We line old sewers from the inside with spirally wound PVC profile. Every house connection is then covered, and each one has to be reopened from within on the same day. We need a remote-controlled pipe rehabilitation robot that goes to a marked connection, holds still, cuts through the liner and lets the operator watch the tool. Our own workshop will build it for our crews, six a year, and must be able to repair it. It is a middle-priced tool: a lost day in the street costs more than a good seal.

Sections are up to 50 m long between manholes. A winch stands at each manhole. The truck and its power pack supply 24 V DC, compressed air at 7 bar (10 at most) and oil at 8 l/min and up to 160 bar. The pipe is wet, gritty and sometimes flooded. Connections enter at any clock position.

| Need | Target or limit |
|---|---|
| Bore after lining | 288 to 310 mm |
| Liner to cut through | up to 14 mm |
| Opening from one plunge | at least 95 mm across, widened by sweeping |
| Cutting positions | all round the pipe |
| Push on the cutter | 500 N |
| Torque at the cutter | 10 N m at about 1,000 rev/min |
| Torque about the pipe's axis when sweeping | 40 N m |
| Length, to pass the manhole | at most 850 mm |
| Mass, for lifting by hand | at most 25 kg |
| Rope pull, from either end | 1.5 kN |
| Sealing | IP68 |
| Failure of any one supply | can still be pulled out |

The designer's answer:

The push on the cutter sets the layout. 500 N into the wall comes back as 500 N on a machine that may weigh 25 kg, so its weight can't hold it. It has to clamp itself in the pipe, and the clamp must let go when a supply fails.

**Moving and standing in a round pipe**

Driven wheels would pull perhaps 21 kg × 9.81 × 0.3 = 62 N on wet PVC, too little to drag hoses over 50 m. The winches are there already, so I tow the robot on two skids: HDPE rods 34 mm in diameter and 270 long, 160 apart.

The roll axis should lie on the pipe's axis, or the depth of cut changes round the clock. At a bore of 288 a skid's centre lies √(127² − 80²) = 99 mm below the pipe's axis, and at 310 it is 112 mm. At the lowest setting the roll axis is 75 above the skids' centres, so the body needs 24 to 37 mm of lift. I give it 40, set by hand before the job and clamped by eight M6 screws a side in T-slots.

An air cylinder pushes a shoe against the crown. An electric screw would also hold, but it would stay jammed if power failed. The air cylinder has four return springs, 27 N each at rest, that drop the shoe. The shoe needs 33 to 44 mm of travel and gets 50.

The cutter stands 123 mm ahead of the skids' noses. An upward cut tips the robot with 500 × 0.123 = 62 N m, or 105 N m at the feed's 850 N peak. A 63 mm piston at 7 bar gives 3,117 mm² × 0.7 = 2,180 N, about 1,880 after springs and seals. It acts 81 mm behind the noses and holds 152 N m. A 50 mm piston would give (1,374 − 182) × 0.081 = 97 N m before seal friction, less than the peak needs. At the supply's limit of 10 bar the cylinder's 4 mm floor sees 0.75 × 1 MPa × (31.5 / 4)² = 47 MPa, and 6061-T6 yields at 240.

Sweeping tries to turn the whole robot in the bore, and only friction resists that. Shoe and skids together press with about 4,560 N at 7 bar. At a friction of 0.1 that holds 4,560 × 0.1 × 0.144 = 66 N m against 40.

**Getting 1 kW to the wall**

10 N m at 1,000 rev/min is 1.05 kW. From 24 V that is at least 44 A, and 100 m of 10 mm² conductor, out and back, would lose about 8 V. Oil does it in less space. A 5 cm³ bent-axis motor gives 8 N m at 100 bar, and a 20:30 bevel pair makes that 12 before losses. At 8 l/min the cutter turns at about 1,000 rev/min.

The motor can't stand in line with the spindle. Tool and gearbox already take 202 mm of the 288 bore and the feed takes 71, which leaves 15 for a motor. It therefore lies along the pipe, ahead of the bevel gears.

The spindle runs in a 61906 and a 6202 bearing, 68 mm apart. A sweep at 40 N m puts 40 / 0.155 = 258 N on the cutter, which loads the upper bearing with 258 × 142 / 68 = 540 N, gear forces aside. With a dynamic rating of 7.3 kN that gives (7,300 / 540)³ million turns, or 41,000 hours.

The cutter is a 108 mm crown of six arms with a 110 degree cone. Twelve screwed-on blades carry brazed carbide strips, so a worn edge is a bench job. A carbide plate cuts the middle, and two side knives cut the liner's edge in a sweep.

**Feeding and turning the head**

An air cylinder for the feed would surge as the cutter breaks through. I use two Tr12 × 3 screws, one each side, driven by one motor through two 05B chains. A single screw at the side would add 500 × 55 mm = 27 N m of racking to the guides. Lifting 563 N, carriage included, takes 563 × 5.25 mm × tan 14° = 0.74 N m. The 36 mm gear motor gives 1.5 at its peak, and I count on 1 with bearings and chains. The lead angle of 5 degrees locks the screws, so there is no brake.

The carriage slides on two 18 mm hardened, chromed columns. The thrust is only 28 mm ahead of the screws, and the bushes' centres are 53 apart, so the push alone loads each bush with about 130 N. A sweep bends the columns to less than 40 MPa. The far column has oblong seats and is tightened last, because two bored slides never match two fixed columns exactly.

A hollow stainless shaft in two bronze bushes carries the head. The push of 500 N alone loads the front bush with 500 × 262 / 112 = 1,170 N, or 2 MPa. The roll motor gives 15 N m, and 17:51 teeth make it 45 before losses, at 20 degrees a second. It has a holding brake. The head's leads pass through the shaft's 16 mm bore with room to twist over ±180 degrees.

**Making six a year**

At six a year no casting pattern pays. Body, housings, guide plate, slides and gearbox are milled from 6061. The head's are anodised; body and housings need it too, but are still bare in the model. The side plates are 6 mm 5052, laser cut and bent. Shafts, hub and crown are turned and milled steel. Motors, bevel gears, screws, chains, bearings, seals and connectors are bought.

The joints of the body have cord seals. Roll shaft and spindle each have two lip seals back to back, one against grease and one against water. The spindle's come out from above without touching its bearing; the roll shaft has to be drawn for its own. The feed motor stands in a sealed tube, and rubber bellows cover the screws.

The tether ends at the rear housing. The oil hoses come from the front, tied to the forward rope, and end on the motor, pressure and return in swivels. The brace's air enters through its piston, so no air hose lies in the sealed body.

Assembly starts with roll drive and shaft in the body, then the rear housing, guide plate and feed drive. The finished gearbox and cutter are lowered in, and the columns follow from above. Then come the camera frame, the brace on its cover, and the skids. A plugged port in the cover serves for a leak test.

**What it meets and what it doesn't**

- Bore 288 to 310: met, with 3 mm of lift and 6 of shoe travel left at 310. The parked tip clears the smallest bore by only 4 to 6 mm, and other bores need other skids, shoe and cutter.
- Liner and opening: met. In a 310 bore, with the feed ended by its switch 2 mm before the stop, the blades cut about 109 mm across at the back of a 14 mm liner.
- All round the pipe: met. The head turns ±180 degrees. A cut at the pipe's floor would sever a stop loop laid past the cutter, so the loop runs to the next manhole above ground. That leaves a cable in the street, which the crew lays under cable ramps wherever traffic crosses it. With the cutter parked, the foot under the gearbox clears the smallest bore by 22 mm.
- Push of 500 N: met upward. In a sideways cut I estimate that a skid lifts at 730 N, and at about 600 when the cut slants 35 degrees down, both below the feed's peak, so in every cut away from the crown the driver limits the motor's current to what pushes 600 N on a load cell. That still covers the 563 N of push and carriage, but leaves no margin in the slanting cut. Below the pipe's middle the carriage's weight helps, so a lower limit for there has to be worked out before release. To be tested.
- Cutter torque and speed: met, at about 100 bar across the motor and 22 in the hoses, of the 160 supplied.
- Sweeping at 40 N m: missed, except for short spells, when the drive may give 60. Of the 45 rated, about 40 are left after losses, and lifting the head's own weight at the pipe's side takes about 5 of those. The full load takes 15 × (40 + 5) / 40 = 17 N m from the roll motor, and as losses and weight are estimates, it must be rated for 20; whether such a motor fits the body has to be worked out. The grip in a slimy pipe is to be tested.
- Length: met, about 760 mm with the camera cable's sleeve.
- Mass: met by estimate, 21 kg.
- Rope pull: met. The rear eye is rated for 230 kg, or 2.26 kN, and each of the two front lugs sees 750 / 37.5 mm² = 20 MPa. Pulling 13.5 mm below and 10 inside the rail's middle, it bends the rail to about 50 MPa; welded 6061 yields at about 110.
- IP68: to be tested, at a depth and for a time that you have yet to name.
- Recovery: met for each supply, but not for a torn tether. Without air the shoe drops and the rear rope hauls the robot out. Without oil the cutter can still be drawn in. If the feed loses its power while the cutter is in the wall, the self-locking screws keep it there. I keep them for a feed that can't creep, so the truck carries a spare 24 V battery, with a switch that puts it in the dead supply's place. Drawing the cutter in over the full 71 mm then takes 71 / 5 = 14 s. The battery can't help if the tether itself is torn. That stays open: the feed needs a second way to be driven or released.
- View of the tool: the camera looks back from 204 mm ahead of the spindle and is tilted by hand over 60 degrees. To be tested in dirty water.
- Reopening on the same day: not shown. Trial cuts must give the time per connection.
- Cost: not costed. Bought parts and workshop hours have to be priced.

The robot is nose-heavy: its centre of mass lies an estimated 18 mm ahead of the skids, which makes 4 N m. In tow the shoe therefore slides on the crown at 2 bar, with about 300 N, as a third runner.

The model that follows doesn't yet have the stronger roll motor. That holds up its release, because without it the robot falls short of your brief.

design.py (build123d, millimetres) builds the pieces and their assembly, and ends with product, the parts list, where each made piece names the folder of its shop programs. Its other words: bodies: what moves as one, the first standing still; joins: how the copies of a body hold; joints: a tree, each at 0 in the pose drawn; after: joints that move first; holds_by: the pair that keeps a setting, or hand, or load; flexible: thin and springy; stops: copies that meet at the end of a range; couples: gears, screws, belts and cables; springs: their two ends; cables: drawn only; order: each copy with the way it comes from, and how far; show: about six seconds of the product at work; yearly: how many are made in a year; spec: the ratings, loads, sizes and flows of such a product; drives: what moves each axis; tools: tool points with their payload; unit: two parts of one bought reducer or screw. Part 1 of 5:

FILE: design.py
"""Skid-mounted cutter that reopens house laterals in relined sewers with a bore of 288 to 310.

A braced aluminium body on two skids turns a head about the pipe's axis. The head feeds a hydraulically
driven conical cutter through the liner and carries a camera that looks back at it. x runs toward the camera.
"""

import math
from functools import cache

from build123d import *


# ---- Standard sizes
PITCH = {2.5: 0.45, 3: 0.5, 4: 0.7, 5: 0.8, 6: 1, 8: 1.25, 10: 1.5}  # ISO 261, coarse
CLEARANCE = {2.5: 2.9, 3: 3.4, 4: 4.5, 5: 5.5, 6: 6.6, 8: 9}  # ISO 273, medium
CAP_HEAD = {2.5: 4.5, 3: 5.5, 4: 7, 5: 8.5, 6: 10, 8: 13}  # ISO 4762
COUNTERBORE = {4: 8, 5: 10, 6: 11}
KEY_SIZE = {2.5: 2, 3: 2.5, 4: 3, 5: 4, 6: 5, 8: 6}
FLAT_HEAD = 2.24  # ISO 10642, times the thread
PRESS, SLIP, RUN, LEAD, EDGE = 0.05, 0.04, 0.1, 0.5, 0.3  # interference, clearance of a seat and of a guide, lead-in chamfer, broken edge
CORD, CORD_WIDTH, CORD_DEPTH = 2.5, 3.3, 1.95  # static seals and their groove
DOWEL, SEAT = 4, 0.02  # dowels; a bearing's seat is this much under size (N7)
DOWEL_DEPTH, DOWEL_FLOAT, DOWEL_PLAY = 6, 0.3, 0.02  # of two dowels, one slips into a hole and the other into a slot, with float each way along it and play across it

# ---- Body; its datum lies on the roll axis, in the front face
AXIS_HEIGHT = 92
BODY_LENGTH, BODY_HALF, BODY_TOP, BODY_BOTTOM = 128, 62, 65, -80
BODY_MIDDLE = -BODY_LENGTH / 2
END_WALL, SIDE_WALL, ROOM_FLOOR, ROOM_CORNER = 16, 8, -26, 14
BAY_Y, BAY_WIDTH, WELL_LENGTH, WELL_FLOOR, BELLY_ROOF = 40.5, 27, 84, -37, -43  # wells for the brace's rods, and lightening pockets under them
FLUTE_START, FLUTE_Z, FLUTE_WIDTH, FLUTE_DEPTH = -104, 37, 14, 3  # finger groove in each side
END_ROOM_HALF, END_ROOM_BOTTOM, END_ROOM_TOP, END_ROOM_CORNER = 54, -73, 49, 38  # opening of gear case and rear housing
END_SCREWS = [(y, z) for y in (-46, 46) for z in (-71, 47)]
END_DOWELS = [(-33, 54), (33, 54)]
END_GRIP = 21
CASE_LENGTH, CASE_TOP, CASE_CORNER, CASE_EDGE, CASE_DEPTH = 35, 60, 20, 2, 20
CASE_PLUG_X, CASE_PLUG_Z, CASE_PLUG_THREAD = 5, (-50, 27), 8  # the gears are greased through the lower hole, and the air leaves by the upper
CASE_WALL, SEAL_BOSS_D, BUSH_BOSS_WIDTH = 5, 62, 33
REAR_LENGTH, REAR_TOP, REAR_SLOPE, REAR_NOTCH = 78, 67, 55, 6
REAR_ROOMS = [(24,), (48, END_ROOM_BOTTOM, 30), (68, -48, 12, 10, 50)]  # depth, and where they differ bottom, top, corner and half width
REAR_WALL = -REAR_ROOMS[2][0]
SOCKET_AT, SOCKET_THREAD = (-38, -26), 22  # tether socket, M22 x 1.5
EYE_THREAD, EYE_PAD, EYE_STAND = 10, 26, 16  # a pad under the slope takes the towing eye, in a blind thread by the roll axis
EYE_AT = (-REAR_LENGTH - EYE_STAND, 0, REAR_TOP - REAR_SLOPE - EYE_PAD / 2)
BOARD_Y, BOARD_Z, BOARD_WIDTH, BOARD_HEIGHT, BOARD_INSET, BOARD_STAND, BOARD_THICK = 12, -16, 72, 48, 4, 5, 1.6
BRACKET_THICK, BRACKET_REACH, BRACKET_HEIGHT, BRACKET_Z, BRACKET_SCREWS, BRACKET_PORT = 16, 28, 44, -4, (-15, -3), (16, 10)

# ---- Skids; heights from the floor
SKID_D, SKID_Y, SKID_REAR, SKID_FRONT, SKID_ANGLE, SKID_TRAVEL = 34, 80, -250, 20, 45, 40
SKID_PIN_X, SKID_PIN_PITCH, SKID_PIN = -87, 52, 5
PLATE_THICK, PLATE_BEND, PLATE_REAR, PLATE_FRONT, PLATE_TOP, PLATE_TOE, PLATE_CORNER = 6, 9, -150, -1, 122.5, 8, 5
CLAMP_SPAN, LONG_SCREW_Z, SHORT_SCREW_Z = 110, (54, 96), (71, 113)
CLAMP_X = [BODY_MIDDLE - CLAMP_SPAN / 2, BODY_MIDDLE + CLAMP_SPAN / 2]
LONG_SLEEVE, SHORT_SLEEVE = 24, 14
SLOT_NECK, SLOT_LIP, SLOT_WIDTH, SLOT_HEIGHT, SLOT_END = 6.6, 4, 11, 7, 116  # T-slots
BAR_WIDTH, BAR_THICK, BAR_END = 10.5, 6.5, 7
STOP_PIN_Z, STOP_SEAT, STOP_GROOVE, STOP_DEPTH = 100, 3.8, 5.4, 3

# ---- Brace; its datum is the middle of the cover's underside
COVER_THICK, COVER_EDGE, BOSS_D, BOSS_HEIGHT = 10, 1.5, 118, 3
BOSS_TOP = COVER_THICK + BOSS_HEIGHT
COVER_SCREWS = [(x, y) for x in (-56, 56) for y in (-54, 54)]
TEST_PORT = (40, -30)
ROD_PLACES = [(x, y) for y in (-42, 42) for x in (-24, 24)]
RAM_D, RAM_OUTER, RAM_FLOOR, RAM_BOTTOM, AIR_PORT_Y, BRACE_STROKE = 63, 72, -45, -49, 21, 50
ROD_D, ROD_BUSH_D, ROD_BUSH_TAIL, ROD_BUSH_END = 12, 18, 17, -44  # the bushes guide over 60, so that a push on the shoe's end doesn't jam the rods
ROD_WIPER, ROD_BUSH_TOP = (ROD_D, 16, 3), BOSS_TOP + 5
SPRING_D, SPRING_WIRE, SPRING_FITTED, SPRING_FREE, SPRING_COILS = 21, 1.6, 96, 162, 19  # 27 to 48 N
SHOE_Z, CARRIER_THICK = 19, 6
TOP_BAR_LENGTH, TOP_BAR_WIDTH, TOP_BAR_HEIGHT, TOP_BAR_NOSE, TOP_BAR_SCREWS = 148, 28, 20, (12, 4), (-51, -32, 32, 51)
SIDE_BAR_LENGTH, SIDE_BAR_WIDTH, SIDE_BAR_HEIGHT, SIDE_BAR_BEVEL, SIDE_BAR_NOSE, SIDE_BAR_INSET = 98, 25, 14, 9, (6, 8), 8  # the top bar meets the pipe first
TOP_BAR_GRIP, SIDE_BAR_GRIP = 14.5, 6

# ---- Roll drive
ROLL_MODULE, WHEEL_TEETH, PINION_TEETH, BACKLASH = 1.5, 51, 17, 0.1
ROLL_MOTOR_Z = -ROLL_MODULE * (WHEEL_TEETH + PINION_TEETH) / 2
ROLL_MOTOR_D, ROLL_MOTOR_LENGTH, ROLL_MOTOR_PCD, ROLL_MOTOR_BOSS, ROLL_MOTOR_SHAFT = 42, 155, 35, 25, 12
MOTOR_PLATE_THICK, MOTOR_PLATE_EAR, MOTOR_SPIGOT, MOTOR_BORE = 5, 30, 8, 43
PINION_JOURNAL, PINION_BUSH_D, PINION_BUSH_LENGTH = 20, 23, 10  # two bushes keep the teeth's force off the motor's shaft
JOURNAL, SHAFT_BORE, BUSH_OUTER, BUSH_FLANGE, BUSH_FLANGE_D, SEAL_TRACK, ROLL_SEAL_OUTER, SEAL_WIDTH = 30, 16, 38, 4, 46, 40, 52, 6
WHEEL_REAR, WHEEL_FRONT, SHAFT_HEAD_D, SHAFT_HEAD_REAR, PILOT_D, PILOT_LENGTH, HEAD_PCD = 6, 19, 50, 36, 24, 6, 37
END_FLOAT, WASHER_THICK, ROLL_NUT_THREAD = 0.1, 3, 25  # the nut sets the float; the washer stays off the shaft's shoulder
NUT_SHOULDER, WASHER_REAR = -BODY_LENGTH - BUSH_FLANGE + 0.5, -BODY_LENGTH - BUSH_FLANGE - END_FLOAT - WASHER_THICK
POT_BORE, POT_STAND, POT_WIDTH, POT_COLLAR, POT_EAR = 20, 20, 12, 6.5, 30

# ---- Head; its datum lies on the roll axis, in the guide plate's front face
HEAD_X, GUIDE_THICK, GUIDE_HALF, GUIDE_BOTTOM, GUIDE_TOP, GUIDE_CREST_HALF = 65, 14, 71, -81, 93, 42
SHAFT_FRONT = HEAD_X - GUIDE_THICK
WIRE_PORT_X, WIRE_PORT_D, WIRE_PORT_FACE, WIRE_PORT_ANGLES = (SHAFT_HEAD_REAR + SHAFT_FRONT) / 2, 10, 13.5, (90, 180, -8)  # M10 x 1, for the sockets of feed motor and limit switches; the last dips, so that its spanner passes under the upper switch
PLATE_POCKETS, PLATE_POCKET_DEPTH = [(0, 86, 76, 18), (-37, 42, 34, 38), (37, 42, 34, 38), (-50, -15, 30, 32), (50, -15, 30, 32), (0, -52, 44, 40)], 9  # y, z, width and height in its rear face
COLUMN_D, COLUMN_X, COLUMN_Y = 18, 14, 57
COLUMN_GROUND, COLUMN_FLOAT = 17.94, 0.3  # 15 um of hard chrome bring it to 18 f7, as its bushes want; the far one can shift this much each way in y
LUG_THICK, LUG_WIDTH, LUG_SEAT, LUG_DOWEL_Y, LUG_DOWEL_DEPTH, LUG_THREAD = 7, 22, 2, 7.5, 4, 10.3  # two dowels in each lug set the columns and take their side force
LUG_DOWEL_HOLE = LUG_DOWEL_DEPTH + 0.5
CHAIN_PITCH, CHAIN_LINKS, SPROCKET_TEETH, ROLLER = 8, 26, 11, 5  # ISO 606 05B
CHAIN_CENTRES = CHAIN_PITCH * (CHAIN_LINKS - SPROCKET_TEETH) / 2
CHAIN_ANGLE = 2 * 360 / SPROCKET_TEETH  # two teeth off the middle, so that both rows of the motor's sprocket stand in line
SPROCKET_R = CHAIN_PITCH / 2 / math.sin(math.pi / SPROCKET_TEETH)
SPROCKET_Z, SPROCKET_LENGTH, ROW_OFFSET, TOOTH_WIDTH, SPROCKET_HUB, SPROCKET_TIP, SPROCKET_BORE = -81, 15, 5, 2.7, 18, 32, 8
FEED_MOTOR_X, FEED_MOTOR_D, FEED_MOTOR_LENGTH, FEED_MOTOR_PCD, FEED_MOTOR_BOSS = 22, 36, 110.5, 28, 22
SCREW_X = FEED_MOTOR_X + CHAIN_CENTRES * math.cos(math.radians(CHAIN_ANGLE))
SCREW_Y = CHAIN_CENTRES * math.sin(math.radians(CHAIN_ANGLE))
SCREW_D, SCREW_LEAD, SCREW_LENGTH = 12, 3, 83  # Tr12 x 3
NUT_SKIRT_D, NUT_SKIRT, NUT_COLLAR, NUT_THREAD, NUT_THREAD_LENGTH = 16.5, 21, 2, 18, 10  # the bellows folds up round the nut's skirt; M18 x 1
BELLOWS_BORE, BELLOWS_D, BELLOWS_WALL, BELLOWS_FOLDS, CUFF_WALL = 17.5, 25, 0.5, 15, 0.8
LOWER_CUFF_D, LOWER_CUFF, UPPER_CUFF_D, UPPER_CUFF, CUFF_STRETCH = 24, 3.5, 21, 5, 0.6  # its seats on base and tube, and how much smaller it is moulded
BASE_TOP, BASE_THICK, BASE_FRONT, BASE_SEAT, TUBE_SEAT, BASE_RIM = -58, 13, 68, 11.3, 4, 14
BASE_BAY_X, BASE_BAY_HALF, BASE_BAY_DEPTH = 44, 35.5, 8.5  # room for the gearbox when the cutter is drawn in
RIB_LENGTH, RIB_Y, RIB_WIDTH, RIB_HEIGHT, RIB_SCREW_Z = 17, 33, 14, 27, (-51, -38)
TUBE_D, TUBE_BORE, TUBE_LENGTH, TUBE_RAMP = 40, 37, 118, (0.4, 1.5)  # the ramp leads the cap's O-ring in
CAP_LENGTH, CAP_WIDTH, CAP_HEIGHT, CAP_FLANGE, CAP_SPIGOT, CAP_WIRE_Z = 31, 36, 24, 4, 6, 13
CAP_SCREW_Y, CAP_EAR_WIDTH, CAP_EAR_THICK = 30, 16, 5
CAP_Z = BASE_TOP - TUBE_SEAT + TUBE_LENGTH

# ---- Carriage; its datum is where the spindle meets the motor's axis
SPINDLE_X, GEAR_HEIGHT = 140, 97
SLIDE_Z, SLIDE_HEIGHT, SLEEVE_D, SLIDE_LUG, SLIDE_WALL, SLIDE_RECESS_X, SLIDE_NOSE = 8, 80, 26, 8, 8, 19, 56
GUIDE_BUSH_D, GUIDE_BUSH_LENGTH, SCREW_TUBE_D = 20, 20, 22
TUBE_THREAD, TUBE_PLAY, TUBE_NUT_D, TUBE_NUT_THICK, TUBE_HEXAGON, BREATHER = 19, 0.3, 24, 3, 10, 5  # M19 x 1; the tube finds its screw's axis before its nut is tightened
COLUMN_WIPER, SWITCH_D, SWITCH_Y = (COLUMN_D, 22, 3), 8, 50
SLIDE_BOTTOM, SLIDE_TOP = SLIDE_Z - SLIDE_HEIGHT / 2, SLIDE_Z + SLIDE_HEIGHT / 2
# Parked, the point stands 138 from the roll axis; fed out, the outer blades are through a liner of 14 in a bore of 310.
FEED_DOWN, FEED_UP, OVERRUN = BASE_TOP - SLIDE_BOTTOM, GUIDE_TOP - SLIDE_TOP, 1
SWITCH_PLACES = [(-SWITCH_Y, SLIDE_BOTTOM + FEED_DOWN + OVERRUN), (SWITCH_Y, SLIDE_BOTTOM + FEED_UP - SWITCH_D / 2)]  # the slides' lower edges pass them 1 away: at its stop one covers the lower switch, and the other has left the upper one's face
BOX_REAR, BOX_FRONT, BOX_HALF, BOX_BOTTOM, BOX_TOP = -30, 46, 33, -37, 35
COLLAR_D, COLLAR_HEIGHT, NECK_D, NECK_TOP = 57, 6, 52, 66
BLEED_Z, BLEED_THREAD, BLEED_FACE = 46, 5, 9.5  # the air leaves by a screw in the neck when the grease goes in
BOX_ROOM_D, BOX_ROOM_TOP, UPPER_SEAT_Z, LOWER_SEAT_Z, INPUT_D, FILLER_AT = 48, 27, 28, -41, 38, (6, 10)
UPPER_BEARING, LOWER_BEARING, SPINDLE_SEAL, NECK_BORE = (30, 47, 9), (15, 35, 11), (28, 40, 7), 37  # 61906 and 6202
NECK_LIP, NECK_LIP_D = 2, SPINDLE_SEAL[0] + 1  # a lip of the neck plate keeps the seals in and the chips out; with the plate off they are changed from above
BOX_SCREW_X, BOX_SCREW_Z, BOX_DOWEL_X = -13.5, 13, -24
BOX_COVER_THICK, BOX_COVER_SPIGOT, BOX_COVER_SCREWS = 7, 7, [(-24, -27), (-24, 27), (38, -14), (38, 14)]
FOOT_AT = (22, -24)
NECK_PLATE_REAR, NECK_PLATE_FRONT, NECK_PLATE_THICK, NECK_PLATE_CHAMFER, CHEEK_KNEE, NECK_SCREW_X = -47, 36, 7, 23, -10, (-40, -16)
BEVEL_MODULE, BEVEL_WHEEL, BEVEL_PINION, BEVEL_FACE = 1.5, 30, 20, 8
WHEEL_SHOULDER, SHIM = -12, 0.5  # the shim is chosen to take up the spindle's end float
SPACER_THICK, OIL_FLANGE, OIL_FLANGE_THICK, OIL_PILOT, OIL_PILOT_DEPTH, OIL_BOLTS, OIL_SHAFT = 5, 64, 7, 50, 7, 52, 12
OIL_BODY, OIL_BEND_X, OIL_BEND, OIL_BARREL, OIL_END, OIL_PORT_S, OIL_PORT_Y = 58, 47, 40, 41, 80, 67, 33
# The working ports lie across the far side on a raised pad, so that both hoses' nuts stand free beyond it; at this dip the hoses pass under the cross bar and over the pipe's wall.
OIL_LINES, OIL_DIP = [(46, -36), (58, 0)], 20  # along and across the barrel
OIL_PAD_Y, OIL_PAD_WIDTH, OIL_PAD_THICK, LEAK_PORT_X = OIL_PORT_Y + 4, 25, 22, 20

# ---- Cutter; heights from the carriage's datum
HUB_Z, HUB_D, HUB_LENGTH, TOOL_SEAT, RADIAL_SCREW_Z, RADIAL_SCREWS, RADIAL_PHASE = 69, 52, 27, 20, 75, 6, 45
HUB_WAIST_D, HUB_WAIST, HUB_TURN, DRUM_BORE, DRUM_ROOF = 31, (80, 93), 15, 49, 118  # the keyway lies between two radial screws
SKIRT_D, RING_D, DRUM_D, RING_Z, DISC_Z, CROWN_Z, CROWN_PILOT, CROWN_PCD = 58, 70, 66, (85, 92), (110, 115), 127, 30, 18
KNIFE_ANGLE, KNIFE_SEAT, KNIFE_WIDTH, KNIFE_HEIGHT, KNIFE_THICK, KNIFE_EDGE, KNIFE_PITCH = 30, 31, 14, 23, 7, -8.5, 12
CROWN_D, CROWN_TIP, CROWN_SLOPE, CROWN_RIM, ARMS, ARM_WIDTH, ARM_ROOT = 108, 30, 35, -15, 6, 15, 5.5
CUTTER_TURN = -45
BLADE_LENGTH, BLADE_WIDTH, BLADE_THICK, BLADE_SINK, BLADE_HEEL, BLADE_HOLE_Y, BLADE_PITCH = 19, 11.5, 4, 2.8, -2, 2.6, 9
TIP_SIZE, TIP_WEDGE, TIP_LEDGE = 3, 75, 2  # every edge is a carbide strip, brazed into a rebate
OUTER_ROW, INNER_ROW = (32, 56), (23, 46)  # distance from the tip along the cone
BLADE_ROWS = [OUTER_ROW, INNER_ROW, OUTER_ROW, OUTER_ROW, OUTER_ROW, INNER_ROW]  # arm by arm; the first and the fourth leave room for the point
# In a sweep, tips on the ends of the inner rows' arms cut from the blades down to the arms' underside, and the side knives from there on.
RIM_TIP_LENGTH, RIM_TIP_PROUD, RIM_TIP_LEAD = 8, 0.5, 1  # beyond the arm's end and underside, and ahead of its flank
POINT_D, POINT_THICK, POINT_FLOOR, POINT_PROUD, POINT_RELIEF, POINT_SLOT = 32, 5, 16, 2, 15, 5.15  # a brazed carbide plate cuts from the axis out to the blades

# ---- Camera frame; x and heights in the head's datum
RAIL, RAIL_WALL, RAIL_CORNER, RAIL_REAR, FRAME_FRONT, RAIL_Z = 15, 2, 2.5, 10, 267, 23.5
FLAT_THICK, FLAT_WIDTH, TAB_LENGTH, STAY_FOOT_Z, STAY_HEAD_X, RAIL_SLEEVE_D = 5, 16, 48, -64, 175, 8
FLAT_Y, RAIL_Y = GUIDE_HALF + FLAT_THICK / 2, GUIDE_HALF + FLAT_THICK + RAIL / 2
STAY_LENGTH = math.hypot(STAY_HEAD_X + GUIDE_THICK / 2, RAIL_Z - STAY_FOOT_Z)
STAY_ANGLE = math.degrees(math.atan2(RAIL_Z - STAY_FOOT_Z, STAY_HEAD_X + GUIDE_THICK / 2))
TOW_X, TOW_Z, TOW_HOLE, TOW_EYE_D, TOW_LAP, TOW_LAP_LENGTH = 241.5, 10, 5.5, 13, 8, 20  # a lug inside each front corner takes a 5 mm shackle, whose bow passes under the cross bar
CROSS_GAP, CROSS_LAP = 54, 10  # the hanger bridges the gap between the two cross bars
HANGER_THICK, HANGER_WIDTH, FORK_WIDTH, FORK_HEIGHT, FORK_GAP, FORK_ROOT = 12, 38, 22, 15, 12, 8
PIVOT_X, PIVOT_Z, PIVOT_BORE, CAMERA_TILT, CAMERA_SWING = 335, -3, 6.1, 19, 60

# ---- Camera; lengths from its front face
CAMERA_OFFSET, CAMERA_FRONT = 39.5, -73  # its axis above the pivot, its face ahead of the pivot
CAMERA_HEAD_D, CAMERA_HEAD_LENGTH, BARREL_D, BARREL_END, TAIL_END = 60, 22, 36, 88, 118
CAMERA_GROOVES, CAMERA_GROOVE, TAIL_GROOVES, GROOVE_EDGE = (5.5, 8.5, 11.5, 14.5), 1.2, (92, 97), 0.2
BEZEL_THREAD, BEZEL_LENGTH, WINDOW_D, WINDOW_THICK, LAMP_ROOM_D, LAMP_FLOOR, WEB_END, TAIL_THREAD = 52, 6, 48, 4, 42, 18, 24, 30
LAMP_D, LAMP_HOLE, LAMP_SCREW_R, LAMP_WIRE_R = 41, 13, 15.5, 10.5
CLAMP_THICK, CLAMP_HALF, CLAMP_SHOULDER, CLAMP_TOP, CLAMP_EAR, CLAMP_SLIT, CLAMP_SCREW_Z = 14, 22, 8.5, 76, 14, 2, 67
SIGHT_ANGLE, SIGHT_WIDTH, SIGHT_LENGTH, SIGHT_TOP, SIGHT_Z = -15, 16, 21, 36.5, 3
SIGHT_STEP_Z, SIGHT_STEP = 9, 3
NOTCH_ANGLE, NOTCH_WIDTH, NOTCH_LENGTH, NOTCH_DEPTH, NOTCH_CORNER = 65, 12, 10.5, 2.2, 2.2  # a hook spanner holds the case here
TAIL_FLATS, TAIL_FLATS_Z = 30, 100

UP, DOWN, FRONT, REAR, FAR, NEAR = (0, 0, 1), (0, 0, -1), (1, 0, 0), (-1, 0, 0), (0, 1, 0), (0, -1, 0)
HANGING, STANDING = (Align.CENTER, Align.CENTER, Align.MAX), (Align.CENTER, Align.CENTER, Align.MIN)
SIDES = (-1, 1)


# ---- Features that many pieces share
def sin(angle):
    return math.sin(math.radians(angle))


def cos(angle):
    return math.cos(math.radians(angle))


def facing(way, points):
    """Places on a face that looks along way."""
    return [Location(Plane(point, z_dir=way)) for point in points]


def on_circle(d, angles, z=0):
    return [(d / 2 * cos(a), d / 2 * sin(a), z) for a in angles]


def radial(r, z, angles):
    return [Location(Plane((r * cos(a), r * sin(a), z), x_dir=UP, z_dir=(cos(a), sin(a), 0))) for a in angles]


def sunk(places, depth):
    return [place * Pos(0, 0, -depth) for place in places]


def section(*corners):
    """The half section of a round piece from its (radius, z) corners; a third number chamfers that corner."""
    points = []
    for before, corner, after in zip(corners[-1:] + corners[:-1], corners, corners[1:] + corners[:1]):
        for other in (before, after) if len(corner) == 3 else (corner,):
            step = corner[2] / math.dist(corner[:2], other[:2]) if other is not corner else 0
            points.append((corner[0] + (other[0] - corner[0]) * step, corner[1] + (other[1] - corner[1]) * step))
    return points


def turned(points, mode=Mode.ADD):
    with BuildSketch(Plane.XZ, mode=Mode.PRIVATE) as half:
        Polygon(*points, align=None)
    revolve(half.sketch, Axis.Z, mode=mode)


def block(xs, ys, zs, mode=Mode.ADD):
    with Locations((sum(xs) / 2, sum(ys) / 2, sum(zs) / 2)):
        Box(*(abs(b - a) for a, b in (xs, ys, zs)), mode=mode)


def hole(places, d, depth, lead=0):
    with Locations(*places):
        Cylinder(d / 2, depth, align=HANGING, mode=Mode.SUBTRACT)
        if lead:
            Cone(d / 2, d / 2 + lead, lead, align=HANGING, mode=Mode.SUBTRACT)


def tapped(places, d, depth):
    """A blind thread, drilled two pitches deeper."""
    hole(places, d, depth)
    hole(places, d - PITCH[d], depth + 2 * PITCH[d])


def counterbored(places, d, sink, depth, edge=0):
    hole(places, CLEARANCE[d], depth)
    hole(places, COUNTERBORE[d], sink, edge)


def countersunk(places, d, depth):
    hole(places, CLEARANCE[d], depth)
    with Locations(*places):
        Cone(d / 2, d * FLAT_HEAD / 2, d * (FLAT_HEAD - 1) / 2, align=HANGING, mode=Mode.SUBTRACT)


def hole_and_slot(near, far, depth=DOWEL_DEPTH):
    """For two dowels that stand apart in y: the hole locates the piece, and the slot only keeps it from turning."""
    hole([near], DOWEL, depth)
    with BuildSketch(Plane(far.position, x_dir=FAR, z_dir=Plane(far).z_dir), mode=Mode.PRIVATE) as slot:
        SlotCenterToCenter(2 * DOWEL_FLOAT, DOWEL + DOWEL_PLAY)
    extrude(slot.sketch, -depth, mode=Mode.SUBTRACT)


def hexagon(across, start, height, mode=Mode.ADD):
    with BuildSketch(Plane.XY.offset(start), mode=Mode.PRIVATE) as flats:
        RegularPolygon(across / 2, 6, major_radius=False)
    extrude(flats.sketch, height, mode=mode)


def keyseat(d, z, width, length, depth):
    """A DIN 6885 seat in a shaft, on its +x side."""
    with BuildSketch(Plane((d / 2 - depth, 0, z), x_dir=UP, z_dir=FRONT), mode=Mode.PRIVATE) as seat:
        SlotOverall(length, width)
    extrude(seat.sketch, depth + 1, mode=Mode.SUBTRACT)


def end_room(x, depth, bottom=END_ROOM_BOTTOM, top=END_ROOM_TOP, corner=END_ROOM_CORNER, half=END_ROOM_HALF):
    with BuildSketch(Plane.YZ.offset(x), mode=Mode.PRIVATE) as room:
        with Locations((0, (bottom + top) / 2)):
            RectangleRounded(2 * half, top - bottom, corner)
    extrude(room.sketch, depth, mode=Mode.SUBTRACT)


def bays(z, length, depth):
    """Two pockets in the body, beside the roll motor."""
    with BuildSketch(Plane((BODY_MIDDLE, 0, z)), mode=Mode.PRIVATE) as pockets:
        with Locations(*[(0, s * BAY_Y) for s in SIDES]):
            SlotOverall(length, BAY_WIDTH)
    extrude(pockets.sketch, depth, mode=Mode.SUBTRACT)


def cord_groove(plane, width, height, corner):
    """The groove of a cord seal whose middle line has these sizes."""
    with BuildSketch(plane, mode=Mode.PRIVATE) as groove:
        RectangleRounded(width + CORD_WIDTH, height + CORD_WIDTH, corner + CORD_WIDTH / 2)
        RectangleRounded(width - CORD_WIDTH, height - CORD_WIDTH, corner - CORD_WIDTH / 2, mode=Mode.SUBTRACT)
    extrude(groove.sketch, -CORD_DEPTH, mode=Mode.SUBTRACT)


# ---- Body
TOP_CORD = (BODY_LENGTH - 2 * END_WALL + SIDE_WALL, 2 * BODY_HALF - SIDE_WALL, ROOM_CORNER + SIDE_WALL / 2)
END_CORD = (2 * (END_ROOM_HALF + CORD_WIDTH), END_ROOM_TOP - END_ROOM_BOTTOM + 2 * CORD_WIDTH, END_ROOM_CORNER + CORD_WIDTH)
END_CORD_Z = (END_ROOM_TOP + END_ROOM_BOTTOM) / 2
MOTOR_PLATE_SCREWS = [(0, s * MOTOR_PLATE_EAR, ROLL_MOTOR_Z) for s in SIDES]
BOARD_HOLES = [(s * (BOARD_WIDTH / 2 - BOARD_INSET), t * (BOARD_HEIGHT / 2 - BOARD_INSET)) for s in SIDES for t in SIDES]
BOARD_POSTS = facing(FRONT, [(REAR_WALL, BOARD_Y + y, BOARD_Z + z) for y, z in BOARD_HOLES])
CASE_PLUGS = facing(NEAR, [(CASE_PLUG_X, -BODY_HALF, z) for z in CASE_PLUG_Z])
BRACKET_X = BRACKET_THICK / 2 - REAR_LENGTH
AIR_INLET, AIR_OUTLET = facing(REAR, [(-BRACKET_THICK / 2, *BRACKET_PORT)])[0], Pos(1, BRACKET_PORT[0], BRACKET_HEIGHT / 2)


def across(x, points):
    return [(x, y, z) for y, z in points]


def make_body():
    with BuildPart() as body:
        block((-BODY_LENGTH, 0), (-BODY_HALF, BODY_HALF), (BODY_BOTTOM, BODY_TOP))
        top = Plane((BODY_MIDDLE, 0, BODY_TOP))
        with BuildSketch(top):
            RectangleRounded(BODY_LENGTH - 2 * END_WALL, 2 * (BODY_HALF - SIDE_WALL), ROOM_CORNER)
        extrude(amount=ROOM_FLOOR - BODY_TOP, mode=Mode.SUBTRACT)
        bays(ROOM_FLOOR, WELL_LENGTH, WELL_FLOOR - ROOM_FLOOR)
        bays(BODY_BOTTOM, BODY_LENGTH - 2 * END_WALL, BELLY_ROOF - BODY_BOTTOM)
        cord_groove(top, *TOP_CORD)
        tapped(facing(UP, [(BODY_MIDDLE + x, y, BODY_TOP) for x, y in COVER_SCREWS]), 5, 9)
        hole(facing(FRONT, [(0, 0, 0)]), BUSH_FLANGE_D + 0.5, BUSH_FLANGE)
        for way, x, sink in ((FRONT, 0, BUSH_FLANGE), (REAR, -BODY_LENGTH, 0)):
            hole(sunk(facing(way, [(x, 0, 0)]), sink), BUSH_OUTER, END_WALL, LEAD)
            tapped(facing(way, across(x, END_SCREWS)), 5, 11)
            hole(facing(way, across(x, END_DOWELS)), DOWEL, 7.5)
        hole(facing(FRONT, [(0, 0, ROLL_MOTOR_Z)]), MOTOR_BORE, BODY_LENGTH / 2, LEAD)
        hole(facing(REAR, [(-BODY_LENGTH, 0, ROLL_MOTOR_Z)]), MOTOR_BORE + 1, BODY_LENGTH / 2)
        tapped(facing(FRONT, MOTOR_PLATE_SCREWS), 5, 9)
        tapped(facing(REAR, [(-BODY_LENGTH, 0, POT_EAR)]), 3, 7)
        for side in SIDES:
            face = Plane((0, side * BODY_HALF, -AXIS_HEIGHT), x_dir=UP, z_dir=(0, side, 0))  # u is the height over the floor
            for width, start, depth in ((SLOT_NECK, 0, SLOT_LIP), (SLOT_WIDTH, SLOT_LIP, SLOT_HEIGHT)):
                with BuildSketch(face.offset(-start)):
                    with Locations(*[(SLOT_END / 2, side * x) for x in CLAMP_X]):
                        SlotCenterToCenter(SLOT_END, width)
                extrude(amount=-depth, mode=Mode.SUBTRACT)
            with BuildSketch(face):
                with Locations((STOP_PIN_Z - SKID_TRAVEL / 2, side * BODY_MIDDLE)):
                    SlotOverall(SKID_TRAVEL + SKID_PIN, STOP_GROOVE)
            extrude(amount=-STOP_DEPTH, mode=Mode.SUBTRACT)
            with BuildSketch(face):
                with Locations((AXIS_HEIGHT + FLUTE_Z, 0)):
                    SlotOverall(-2 * FLUTE_START, FLUTE_WIDTH, rotation=90)
            extrude(amount=-FLUTE_DEPTH, mode=Mode.SUBTRACT)
    return body.part


def make_gear_case():
    with BuildPart() as case:
        with BuildSketch(Plane.YZ):
            with Locations((0, (CASE_TOP + BODY_BOTTOM) / 2)):
                RectangleRounded(2 * BODY_HALF, CASE_TOP - BODY_BOTTOM, CASE_CORNER)
        extrude(amount=CASE_LENGTH)
        chamfer(case.edges().group_by(Axis.X)[-1], CASE_EDGE)
        end_room(0, CASE_DEPTH)
        with BuildSketch(Plane.YZ.offset(CASE_DEPTH)) as relief:  # round the bosses of the seals and of the pinion's bush
            with Locations((0, END_CORD_Z)):
                RectangleRounded(2 * END_ROOM_HALF, END_ROOM_TOP - END_ROOM_BOTTOM, END_ROOM_CORNER)
            Circle(SEAL_BOSS_D / 2, mode=Mode.SUBTRACT)
            Rectangle(BUSH_BOSS_WIDTH, -BODY_BOTTOM, align=(Align.CENTER, Align.MAX), mode=Mode.SUBTRACT)
            fillet([v for v in relief.vertices() if abs(abs(v.X) - BUSH_BOSS_WIDTH / 2) < 0.01], 8.5)
        extrude(amount=CASE_LENGTH - CASE_WALL - CASE_DEPTH, mode=Mode.SUBTRACT)
        hole(facing(REAR, [(CASE_DEPTH, 0, ROLL_MOTOR_Z)]), PINION_BUSH_D, PINION_BUSH_LENGTH + 1, 0.3)
        hole(facing(FRONT, [(CASE_LENGTH, 0, 0)]), ROLL_SEAL_OUTER, CASE_LENGTH, LEAD)
        cord_groove(Plane((0, 0, END_CORD_Z), x_dir=FAR, z_dir=REAR), *END_CORD)
        counterbored(facing(FRONT, across(CASE_LENGTH, END_SCREWS)), 5, CASE_LENGTH - END_GRIP, CASE_LENGTH)
        hole_and_slot(*facing(REAR, across(0, END_DOWELS)))
        hole(CASE_PLUGS, 3, CASE_PLUG_THREAD)
        hole(CASE_PLUGS, 3 - PITCH[3], 2 * SIDE_WALL)
    return case.part


def make_rear_housing():
    with BuildPart() as housing:
        with BuildSketch(Plane.XZ):
            Polygon((0, BODY_BOTTOM), (0, CASE_TOP), (-REAR_NOTCH, CASE_TOP), (-REAR_NOTCH, REAR_TOP), (REAR_SLOPE - REAR_LENGTH, REAR_TOP),
                    (-REAR_LENGTH, REAR_TOP - REAR_SLOPE), (-REAR_LENGTH, BODY_BOTTOM), align=None)
        extrude(amount=BODY_HALF, both=True)
        bottom, _, top = housing.edges().filter_by(Axis.X).group_by(Axis.Z)
        chamfer(bottom + top, EDGE)
        with BuildSketch(Plane.YZ.offset(-REAR_LENGTH)):
            with Locations(EYE_AT[1:]):
                RectangleRounded(EYE_PAD, EYE_PAD, LEAD)
        extrude(amount=-EYE_STAND)
        for depth, *outline in REAR_ROOMS:
            end_room(0, -depth, *outline)
        cord_groove(Plane((0, 0, END_CORD_Z), x_dir=FAR, z_dir=FRONT), *END_CORD)
        counterbored(facing(REAR, across(-REAR_LENGTH, END_SCREWS)), 5, REAR_LENGTH - END_GRIP, REAR_LENGTH, EDGE)
        hole_and_slot(*facing(FRONT, across(0, END_DOWELS)))
        hole(facing(REAR, [(-REAR_LENGTH, *SOCKET_AT)]), SOCKET_THREAD, REAR_LENGTH + REAR_WALL)
        tapped(facing(REAR, [EYE_AT]), EYE_THREAD, 19.5)
        tapped(BOARD_POSTS, 3, 7)
        tapped(facing(FAR, [(BRACKET_X, BODY_HALF, BRACKET_Z + z) for z in BRACKET_SCREWS]), 4, 8)
    return housing.part


def make_hose_bracket():
    with BuildPart() as bracket:
        with BuildSketch(Plane.YZ) as outline:
            with Locations((BRACKET_REACH / 2, 0)):
                Rectangle(BRACKET_REACH, BRACKET_HEIGHT)
            fillet(outline.vertices().group_by(Axis.X)[-1], 2)
        extrude(amount=BRACKET_THICK / 2, both=True)
        hole([AIR_INLET], 8, 8)  # M8 x 1
        hole([AIR_INLET], 7, 11)
        hole([AIR_OUTLET], 5, 7)
        hole([AIR_OUTLET], 5 - PITCH[5], BRACKET_HEIGHT / 2 - BRACKET_PORT[1])
        hole(facing(FAR, [(0, BRACKET_REACH, z) for z in BRACKET_SCREWS]), CLEARANCE[4], BRACKET_REACH)
    return bracket.part


def make_terminal_board():
    with BuildPart() as board:
        with BuildSketch():
            RectangleRounded(BOARD_WIDTH, BOARD_HEIGHT, BOARD_INSET)
            with Locations(*BOARD_HOLES):
                Circle(1.6, mode=Mode.SUBTRACT)
        extrude(amount=BOARD_THICK)
    return board.part


# ---- Skids
SKID_PINS = [SKID_PIN_X + k * SKID_PIN_PITCH for k in (-1, 0, 1)]
PLATE_REACH = SKID_Y - BODY_HALF  # from the body's side to the skid's axis
PLATE_KNEE = SKID_D / 2 + (PLATE_REACH - PLATE_THICK / 2) / math.tan(math.radians(SKID_ANGLE))  # where the middle planes of plate and flange meet
SKID_SLOT = (PLATE_REAR - 4, PLATE_FRONT + 4)


def plate_pins(side):
    return facing((0, side * cos(SKID_ANGLE), sin(SKID_ANGLE)), [(x, side * PLATE_REACH, SKID_D / 2) for x in SKID_PINS])


def make_near_plate():
    with BuildPart() as plate:
        with BuildSketch(Plane.YZ.offset(PLATE_REAR)):
            with BuildLine():
                toe = (-PLATE_REACH - PLATE_TOE * sin(SKID_ANGLE), SKID_D / 2 - PLATE_TOE * cos(SKID_ANGLE))
                FilletPolyline((-PLATE_THICK / 2, PLATE_TOP), (-PLATE_THICK / 2, PLATE_KNEE), toe, radius=PLATE_BEND + PLATE_THICK / 2)
            trace(line_width=PLATE_THICK)
        extrude(amount=PLATE_FRONT - PLATE_REAR, dir=FRONT)
        fillet(plate.edges().filter_by(Axis.Y).group_by(Axis.Z)[-1], PLATE_CORNER)
        hole(facing(FAR, [(x, 0, z) for x in CLAMP_X for z in LONG_SCREW_Z + SHORT_SCREW_Z]), CLEARANCE[6], PLATE_THICK)
        hole(facing(FAR, [(BODY_MIDDLE, 0, STOP_PIN_Z)]), SKID_PIN, STOP_SEAT)
        hole(sunk(plate_pins(-1), -PLATE_THICK / 2), SKID_PIN, PLATE_THICK)
    return plate.part


def make_far_plate():
    with BuildPart() as plate:
        add(mirror(make_near_plate(), Plane.XZ, mode=Mode.PRIVATE))
    return plate.part


SKID_NOSE, SKID_TAIL, SKID_CENTRE = 3, 7, 6  # end radii; centre holes


def make_skid():
    """Along z, which is the robot's x; the slot opens toward +x."""
    with BuildPart() as skid:
        with Locations((0, 0, SKID_REAR)):
            Cylinder(SKID_D / 2, SKID_FRONT - SKID_REAR, align=STANDING)
        for end, radius in ((0, SKID_TAIL), (-1, SKID_NOSE)):
            fillet(skid.edges().filter_by(GeomType.CIRCLE).sort_by(Axis.Z)[end], radius)
        hole(facing(DOWN, [(0, 0, SKID_REAR)]) + facing(UP, [(0, 0, SKID_FRONT)]), SKID_CENTRE, SKID_CENTRE)
        with BuildSketch(Plane((-PLATE_TOE - 0.3, 0, sum(SKID_SLOT) / 2), x_dir=UP, z_dir=FRONT)):
            SlotOverall(SKID_SLOT[1] - SKID_SLOT[0], PLATE_THICK + 0.2)
        extrude(amount=SKID_D, mode=Mode.SUBTRACT)
        hole(facing(FAR, [(0, SKID_D / 2, z) for z in SKID_PINS]), SKID_PIN, SKID_D)
    return skid.part


def make_slot_bar():
    heights = [z - LONG_SCREW_Z[0] for z in LONG_SCREW_Z + SHORT_SCREW_Z]
    with BuildPart() as bar:
        with BuildSketch():
            with Locations((max(heights) / 2, 0)):
                SlotOverall(max(heights) + 2 * BAR_END, BAR_WIDTH)
        extrude(amount=-BAR_THICK)
        hole(facing(UP, [(z, 0, 0) for z in heights]), 6, BAR_THICK)
    return bar.part


LONG_SLEEVE_SECTION = section((3.3, 0), (7, 0, 0.5), (7, 5, 0.5), (5.5, 5), (5.5, LONG_SLEEVE, 0.5), (3.3, LONG_SLEEVE))
SHORT_SLEEVE_SECTION = section((3.3, 0), (5.5, 0, 0.5), (5.5, SHORT_SLEEVE, 0.5), (3.3, SHORT_SLEEVE))


def make_long_sleeve():
    with BuildPart() as sleeve:
        turned(LONG_SLEEVE_SECTION)
    return sleeve.part


def make_short_sleeve():
    with BuildPart() as sleeve:
        turned(SHORT_SLEEVE_SECTION)
    return sleeve.part


# ---- Brace
RAM_TOP, RAM_FLANGE, RAM_SINK, WIPER_OUTER, WIPER_WIDTH = BOSS_TOP + 5, 75, 3, 71, 4  # the flange lies sunk in the cover, so that 4 of it are left under the wiper's seat
RAM_SHOULDER, WIPER_Z = BOSS_TOP - RAM_SINK, RAM_TOP - WIPER_WIDTH
RAM_SEAT = RAM_OUTER + 2 * PRESS  # cylinder and rod bushes are pressed in with retaining compound, which seals them
RAM_RING_Z, RAM_RING_BORE, PISTON_R = RAM_FLOOR + 4.5, 58, RAM_D / 2 - RUN  # O-ring 58 x 3; the rods guide the piston
RAM_LEAD, RAM_LEAD_ANGLE, RAM_LEAD_ROUND = 2.2, 20, 0.5  # the ring's lead-in, ISO 3601-2: wider than the free ring, and above its groove at full stroke
WIPER_LEAD, RAM_FLARE = 1.5, math.tan(math.radians(RAM_LEAD_ANGLE))  # the wiper's seat has a lead-in at the same angle
RAM_MOUTH_R, RAM_BORE_TOP = RAM_D / 2 + RAM_LEAD * RAM_FLARE, WIPER_Z - RAM_LEAD
PISTON_ROOM_R, PISTON_ROOF = 25, SHOE_Z - 18
RAM_SECTION = section(
    (0, RAM_BOTTOM), (RAM_OUTER / 2 - 0.25, RAM_BOTTOM, 0.5), (RAM_OUTER / 2 - 0.25, -1), (RAM_SEAT / 2, 0), (RAM_SEAT / 2, RAM_SHOULDER),
    (RAM_FLANGE / 2, RAM_SHOULDER), (RAM_FLANGE / 2, RAM_TOP, 0.5),  # flange
    (WIPER_OUTER / 2 + WIPER_LEAD * RAM_FLARE, RAM_TOP), (WIPER_OUTER / 2, RAM_TOP - WIPER_LEAD), (WIPER_OUTER / 2, WIPER_Z),  # wiper seat
    (RAM_MOUTH_R, WIPER_Z), (RAM_D / 2, RAM_BORE_TOP), (RAM_D / 2, RAM_FLOOR), (0, RAM_FLOOR))
PISTON_SECTION = section((PISTON_ROOM_R, RAM_FLOOR), (PISTON_R, RAM_FLOOR, 1), (PISTON_R, RAM_RING_Z - 2), (RAM_RING_BORE / 2, RAM_RING_Z - 2), (RAM_RING_BORE / 2, RAM_RING_Z + 2), (PISTON_R, RAM_RING_Z + 2),
                         (PISTON_R, SHOE_Z, 1), (0, SHOE_Z), (0, PISTON_ROOF), (PISTON_ROOM_R, PISTON_ROOF))
AIR_PORT, AIR_PORT_THREAD = Pos(0, AIR_PORT_Y, SHOE_Z), 7  # the air goes in through the piston, so that its hose stays outside the body
ROD_END, ROD_STOP, ROD_R = -SPRING_FITTED - 3, ROD_BUSH_END - BRACE_STROKE, (ROD_D - RUN) / 2  # ground, then hard chromed
ROD_SECTION = section((0, ROD_END), (SPRING_D / 2, ROD_END, 0.5), (SPRING_D / 2, -SPRING_FITTED), (ROD_BUSH_TAIL / 2, -SPRING_FITTED),
                      (ROD_BUSH_TAIL / 2, ROD_STOP), (ROD_R, ROD_STOP), (ROD_R, SHOE_Z, 0.8), (0, SHOE_Z))
ROD_RING_Z, ROD_WIPER_Z = 9, ROD_BUSH_TOP - ROD_WIPER[2]
ROD_BUSH_SECTION = section((ROD_D / 2, ROD_BUSH_END, 0.3), (ROD_BUSH_TAIL / 2, ROD_BUSH_END, LEAD), (ROD_BUSH_TAIL / 2, 0), ((ROD_BUSH_D + PRESS) / 2, LEAD), ((ROD_BUSH_D + PRESS) / 2, BOSS_TOP),
                           (10.5, BOSS_TOP), (10.5, ROD_BUSH_TOP, 0.5), (ROD_WIPER[1] / 2, ROD_BUSH_TOP, 0.3), (ROD_WIPER[1] / 2, ROD_WIPER_Z), (ROD_D / 2, ROD_WIPER_Z, 0.3),  # head and wiper seat
                           (ROD_D / 2, ROD_RING_Z + 1), (7.2, ROD_RING_Z + 1), (7.2, ROD_RING_Z - 1), (ROD_D / 2, ROD_RING_Z - 1))  # O-ring 12 x 1.5


def make_top_cover():
    with BuildPart() as cover:
        Box(BODY_LENGTH, 2 * BODY_HALF, COVER_THICK, align=STANDING)
        chamfer(cover.edges().group_by(Axis.Z)[-1], COVER_EDGE)
        Cylinder(BOSS_D / 2, BOSS_TOP, align=STANDING)
        hole(facing(UP, [(0, 0, BOSS_TOP)]), RAM_FLANGE + 2 * RUN, RAM_SINK)
        hole(facing(UP, [(0, 0, RAM_SHOULDER)]), RAM_OUTER, RAM_SHOULDER, LEAD)
        hole(facing(UP, [(*at, BOSS_TOP) for at in ROD_PLACES]), ROD_BUSH_D, BOSS_TOP, LEAD)
        hole(facing(UP, [(*TEST_PORT, BOSS_TOP)]), 8, BOSS_TOP)
        counterbored(facing(UP, [(*at, COVER_THICK) for at in COVER_SCREWS]), 5, 5, COVER_THICK, EDGE)
    return cover.part


def make_ram_cylinder():
    with BuildPart() as cylinder:
        turned(RAM_SECTION)
        fillet(cylinder.edges().filter_by(GeomType.CIRCLE).filter_by_position(Axis.Z, WIPER_Z - RUN, WIPER_Z + RUN).sort_by(SortBy.RADIUS)[0], RAM_LEAD_ROUND)
    return cylinder.part


def make_ram_piston():
    with BuildPart() as piston:
        turned(PISTON_SECTION)
        tapped(facing(UP, [(0, 0, SHOE_Z)]), 8, 12)
        hole([AIR_PORT], 5, AIR_PORT_THREAD)
        hole([AIR_PORT], 5 - PITCH[5], SHOE_Z - PISTON_ROOF)
    return piston.part


def make_guide_rod():
    with BuildPart() as rod:
        turned(ROD_SECTION)
        tapped(facing(UP, [(0, 0, SHOE_Z)]), 6, 12)
    return rod.part


def make_rod_bush():
    with BuildPart() as bush:
        turned(ROD_BUSH_SECTION)
    return bush.part


def make_return_spring():
    with BuildPart() as spring:
        Cylinder(SPRING_D / 2, SPRING_FITTED, align=STANDING)
        Cylinder(SPRING_D / 2 - SPRING_WIRE, SPRING_FITTED, align=STANDING, mode=Mode.SUBTRACT)
    return spring.part

def make_shoe_carrier():
    rod_x, rod_y = ROD_PLACES[-1]
    with BuildPart() as carrier:
        with BuildSketch() as outline:
            Rectangle(2 * (rod_x + 9), 2 * (rod_y + 9))
            Rectangle(2 * (TOP_BAR_SCREWS[-1] + 8), TOP_BAR_WIDTH)
            fillet(outline.vertices(), 7)
        extrude(amount=CARRIER_THICK)
        countersunk(facing(UP, [(0, 0, CARRIER_THICK)]), 8, CARRIER_THICK)
        countersunk(facing(UP, [(*at, CARRIER_THICK) for at in ROD_PLACES[2:]]), 6, CARRIER_THICK)
        hole(facing(UP, [(*at, CARRIER_THICK) for at in ROD_PLACES[:2]]), CLEARANCE[6], CARRIER_THICK)
        hole(facing(UP, [(x, 0, CARRIER_THICK) for x in TOP_BAR_SCREWS]), 5, CARRIER_THICK)
        hole(facing(UP, [(0, AIR_PORT_Y, CARRIER_THICK)]), 11, CARRIER_THICK)
    return carrier.part


def make_top_bar():
    with BuildPart() as bar:
        Box(TOP_BAR_LENGTH, TOP_BAR_WIDTH, TOP_BAR_HEIGHT, align=STANDING)
        chamfer(bar.edges().filter_by(Axis.Y).group_by(Axis.Z)[-1], *TOP_BAR_NOSE, reference=bar.faces().sort_by(Axis.Z)[-1])
        counterbored(facing(UP, [(x, 0, TOP_BAR_HEIGHT) for x in TOP_BAR_SCREWS]), 5, TOP_BAR_HEIGHT - TOP_BAR_GRIP, TOP_BAR_HEIGHT)
    return bar.part


def make_side_bar():
    with BuildPart() as bar:
        block((-SIDE_BAR_LENGTH / 2, SIDE_BAR_LENGTH / 2), (-SIDE_BAR_INSET, SIDE_BAR_WIDTH - SIDE_BAR_INSET), (0, SIDE_BAR_HEIGHT))
        chamfer(bar.edges().filter_by(Axis.Y).group_by(Axis.Z)[-1], *SIDE_BAR_NOSE, reference=bar.faces().sort_by(Axis.Z)[-1])
        split(bisect_by=Plane((0, SIDE_BAR_BEVEL - SIDE_BAR_INSET, SIDE_BAR_HEIGHT), z_dir=(0, 1, -1)))
        counterbored(facing(UP, [(x, 0, SIDE_BAR_HEIGHT) for x, _ in ROD_PLACES[:2]]), 6, SIDE_BAR_HEIGHT - SIDE_BAR_GRIP, SIDE_BAR_HEIGHT)
    return bar.part


# ---- Roll drive; round pieces lie along z, which is the robot's x
JOURNAL_R, NUT_END, PILOT_RING, PILOT_RING_Z = (JOURNAL - SLIP) / 2, WASHER_REAR - 9, 21.5, SHAFT_FRONT + PILOT_LENGTH / 2
# The wheel slides on over two fitted keys and is shut in between shoulder and bush; it comes off by hand, and the gear case with its seals after it.
TRACK_LEAD_D, TRACK_START = 36.8, WHEEL_FRONT + 3.5  # the seals' lead-in, DIN 3760
SHAFT_REAR = -BODY_LENGTH - POT_STAND - POT_WIDTH - POT_COLLAR - 0.5
WAIST_D, WAIST_RAMP, WAIST_REAR, WAIST_FRONT = 26, 6, END_WALL + 2 - BODY_LENGTH, -BUSH_FLANGE - END_WALL - 2  # the shaft is relieved between its journals
SHAFT_WAIST = [(JOURNAL_R, WAIST_REAR), (WAIST_D / 2, WAIST_REAR + WAIST_RAMP), (WAIST_D / 2, WAIST_FRONT - WAIST_RAMP), (JOURNAL_R, WAIST_FRONT)]
ROLL_SHAFT_SECTION = section(
    (SHAFT_BORE / 2, SHAFT_REAR, LEAD), (POT_BORE / 2, SHAFT_REAR, LEAD), (POT_BORE / 2, NUT_END), (ROLL_NUT_THREAD / 2, NUT_END, 1), (ROLL_NUT_THREAD / 2, NUT_SHOULDER - 2.5),
    (11.4, NUT_SHOULDER - 2.5), (11.4, NUT_SHOULDER), (JOURNAL_R, NUT_SHOULDER, LEAD), *SHAFT_WAIST, (JOURNAL_R, WHEEL_FRONT),
    (TRACK_LEAD_D / 2, WHEEL_FRONT), (SEAL_TRACK / 2, TRACK_START), (SEAL_TRACK / 2, SHAFT_HEAD_REAR),
    (SHAFT_HEAD_D / 2, SHAFT_HEAD_REAR, 0.5), (SHAFT_HEAD_D / 2, SHAFT_FRONT, 0.5), ((PILOT_D - SLIP) / 2, SHAFT_FRONT),
    ((PILOT_D - SLIP) / 2, PILOT_RING_Z - 1), (PILOT_RING / 2, PILOT_RING_Z - 1), (PILOT_RING / 2, PILOT_RING_Z + 1), ((PILOT_D - SLIP) / 2, PILOT_RING_Z + 1),  # O-ring 21.5 x 1.5
    ((PILOT_D - SLIP) / 2, SHAFT_FRONT + PILOT_LENGTH, LEAD), (SHAFT_BORE / 2, SHAFT_FRONT + PILOT_LENGTH, LEAD))
HEAD_SCREW_ANGLES = (45, 135, 225, 315)
HEAD_DOWEL_D, HEAD_DOWEL_AT = 6, (0, -HEAD_PCD / 2)  # the pilot centres the guide plate, and one dowel clocks it, in a slot that points at the pilot
WHEEL_KEY, PINION_KEY = (8, 18, 7, 4), (4, 32, 4, 2.5)  # DIN 6885: width, length, height, depth in the shaft
WHEEL_KEYS = radial(JOURNAL / 2 - WHEEL_KEY[3], WHEEL_FRONT / 2, (0, 180))
WIRE_PORTS, WIRE_PORT_THREAD = radial(SHAFT_HEAD_D / 2 - 1, WIRE_PORT_X, WIRE_PORT_ANGLES), 9
WHEEL_HOLE_D, WHEEL_HOLES = 10, facing(UP, on_circle(56, range(0, 360, 36), WHEEL_FRONT))
WHEEL_KEYWAY, PINION_KEYWAY, KEYWAY_CORNER = JOURNAL / 2 + 3.3, ROLL_MOTOR_SHAFT / 2 + 1.8, 0.5
WHEEL_TIP, PINION_TIP = ROLL_MODULE * (WHEEL_TEETH / 2 + 1), ROLL_MODULE * (PINION_TEETH / 2 + 1)
PINION_FRONT = WHEEL_FRONT + 0.5
PINION_REAR = WHEEL_REAR - 0.5
WHEEL_SECTION = section((JOURNAL / 2, 0, 0.3), (22, 0), (22, WHEEL_REAR, 0.8), (WHEEL_TIP, WHEEL_REAR), (WHEEL_TIP, WHEEL_FRONT), (JOURNAL / 2, WHEEL_FRONT, LEAD))
PINION_R, PINION_ENDS = (PINION_JOURNAL - SLIP) / 2, (MOTOR_PLATE_THICK - PINION_BUSH_LENGTH, CASE_DEPTH + PINION_BUSH_LENGTH)
PINION_SECTION = section((ROLL_MOTOR_SHAFT / 2, PINION_ENDS[0], LEAD), (PINION_R, PINION_ENDS[0], LEAD), (PINION_R, PINION_REAR, 0.3), (PINION_TIP, PINION_REAR), (PINION_TIP, PINION_FRONT),
                         (PINION_R, PINION_FRONT, 0.3), (PINION_R, PINION_ENDS[1], LEAD), (ROLL_MOTOR_SHAFT / 2, PINION_ENDS[1], 0.3))


def flank(module, teeth, backlash, steps=5):
    """(radius, half angle of the tooth) along a 20 degree involute, from root to tip."""
    pitch, base = module * teeth / 2, module * teeth / 2 * cos(20)
    root, tip = pitch - 1.25 * module, pitch + module

    def involute(r):
        angle = math.acos(min(base / r, 1))
        return math.tan(angle) - angle

    half = (math.pi * module / 2 - backlash) / 2 / pitch + involute(pitch)
    start = max(root, base)
    radii = [root] * (root < base) + [start + (tip - start) * (k / steps) ** 1.5 for k in range(steps + 1)]
    return [(r, half - involute(r)) for r in radii]


def tooth_gaps(teeth, start, end):
    side = [(r * math.cos(a), r * math.sin(a)) for r, a in flank(ROLL_MODULE, teeth, BACKLASH) for a in [math.pi / teeth - a]]
    straight = len(side) - 6
    with BuildSketch(mode=Mode.PRIVATE) as gap:
        with BuildLine():
            for points in (side, [(x, -y) for x, y in side]):
                if straight:
                    Line(points[0], points[1])
                Spline(*points[straight:])
            (x0, y0), (x1, y1) = side[0], side[-1]
            Line((x0, y0), (x0, -y0))
            Polyline((x1, y1), (x1 + 1, y1), (x1 + 1, -y1), (x1, -y1))
        make_face()
    with BuildSketch(Plane.XY.offset(start), mode=Mode.PRIVATE) as gaps:
        with PolarLocations(0, teeth, 180 / teeth):
            add(gap.sketch)
    extrude(gaps.sketch, end - start, dir=UP, mode=Mode.SUBTRACT)


def round_keyway(x, y, align=Align.CENTER):
    """Through a hub that is hardened."""
    with BuildSketch(mode=Mode.PRIVATE) as keyway:
        RectangleRounded(x, y, KEYWAY_CORNER, align=(align, Align.CENTER))
    extrude(keyway.sketch, CASE_LENGTH, both=True, mode=Mode.SUBTRACT)


def make_roll_shaft():
    with BuildPart() as shaft:
        turned(ROLL_SHAFT_SECTION)
        tapped(facing(UP, on_circle(HEAD_PCD, HEAD_SCREW_ANGLES, SHAFT_FRONT)), 6, 10)
        hole(facing(UP, [(*HEAD_DOWEL_AT, SHAFT_FRONT)]), HEAD_DOWEL_D, 7.5)
        hole(sunk(WIRE_PORTS, -1), WIRE_PORT_FACE, 1)
        hole(WIRE_PORTS, WIRE_PORT_D, WIRE_PORT_THREAD)
        hole(WIRE_PORTS, WIRE_PORT_D - 1, SHAFT_HEAD_D / 2 - 7)
        with BuildSketch(*[Plane(key) for key in WHEEL_KEYS]):
            SlotOverall(WHEEL_KEY[1], WHEEL_KEY[0])
        extrude(amount=WHEEL_KEY[2], mode=Mode.SUBTRACT)
    return shaft.part


def make_roll_wheel():
    with BuildPart() as wheel:
        turned(WHEEL_SECTION)
        tooth_gaps(WHEEL_TEETH, WHEEL_REAR, WHEEL_FRONT)
        round_keyway(WHEEL_KEY[0], 2 * WHEEL_KEYWAY)
        hole(WHEEL_HOLES, WHEEL_HOLE_D, WHEEL_FRONT - WHEEL_REAR)
    return wheel.part


def make_roll_pinion():
    with BuildPart() as pinion:
        turned(PINION_SECTION)
        tooth_gaps(PINION_TEETH, PINION_REAR, PINION_FRONT)
        round_keyway(PINION_KEYWAY, PINION_KEY[0], Align.MIN)
    return pinion.part


ROLL_MOTOR_HOLES = on_circle(ROLL_MOTOR_PCD, (45, 135, 225, 315))


def make_motor_plate():
    with BuildPart() as plate:
        with BuildSketch():
            SlotOverall(2 * MOTOR_PLATE_EAR + 15, MOTOR_BORE - SLIP)
        extrude(amount=MOTOR_PLATE_THICK)
        turned(section((0, -MOTOR_SPIGOT), ((MOTOR_BORE - SLIP) / 2, -MOTOR_SPIGOT, LEAD), ((MOTOR_BORE - SLIP) / 2, 0), (0, 0)))
        hole(facing(UP, [(0, 0, MOTOR_PLATE_THICK)]), PINION_BUSH_D, PINION_BUSH_LENGTH, 0.3)
        hole(facing(DOWN, [(0, 0, -MOTOR_SPIGOT)]), ROLL_MOTOR_BOSS, MOTOR_SPIGOT + PINION_ENDS[0])
        countersunk(sunk(facing(UP, ROLL_MOTOR_HOLES), -MOTOR_PLATE_THICK), 4, MOTOR_PLATE_THICK + MOTOR_SPIGOT)
        countersunk(facing(UP, [(s * MOTOR_PLATE_EAR, 0, MOTOR_PLATE_THICK) for s in SIDES]), 5, MOTOR_PLATE_THICK)
    return plate.part


# ---- Head
HEAD_SCREWS = facing(FRONT, [(0, y, z) for y, z, _ in on_circle(HEAD_PCD, HEAD_SCREW_ANGLES)])
HEAD_DOWEL = Location(Plane((-GUIDE_THICK, *HEAD_DOWEL_AT), x_dir=UP, z_dir=REAR))
RIB_SCREWS = facing(FRONT, [(RIB_LENGTH, s * RIB_Y, z) for s in SIDES for z in RIB_SCREW_Z])
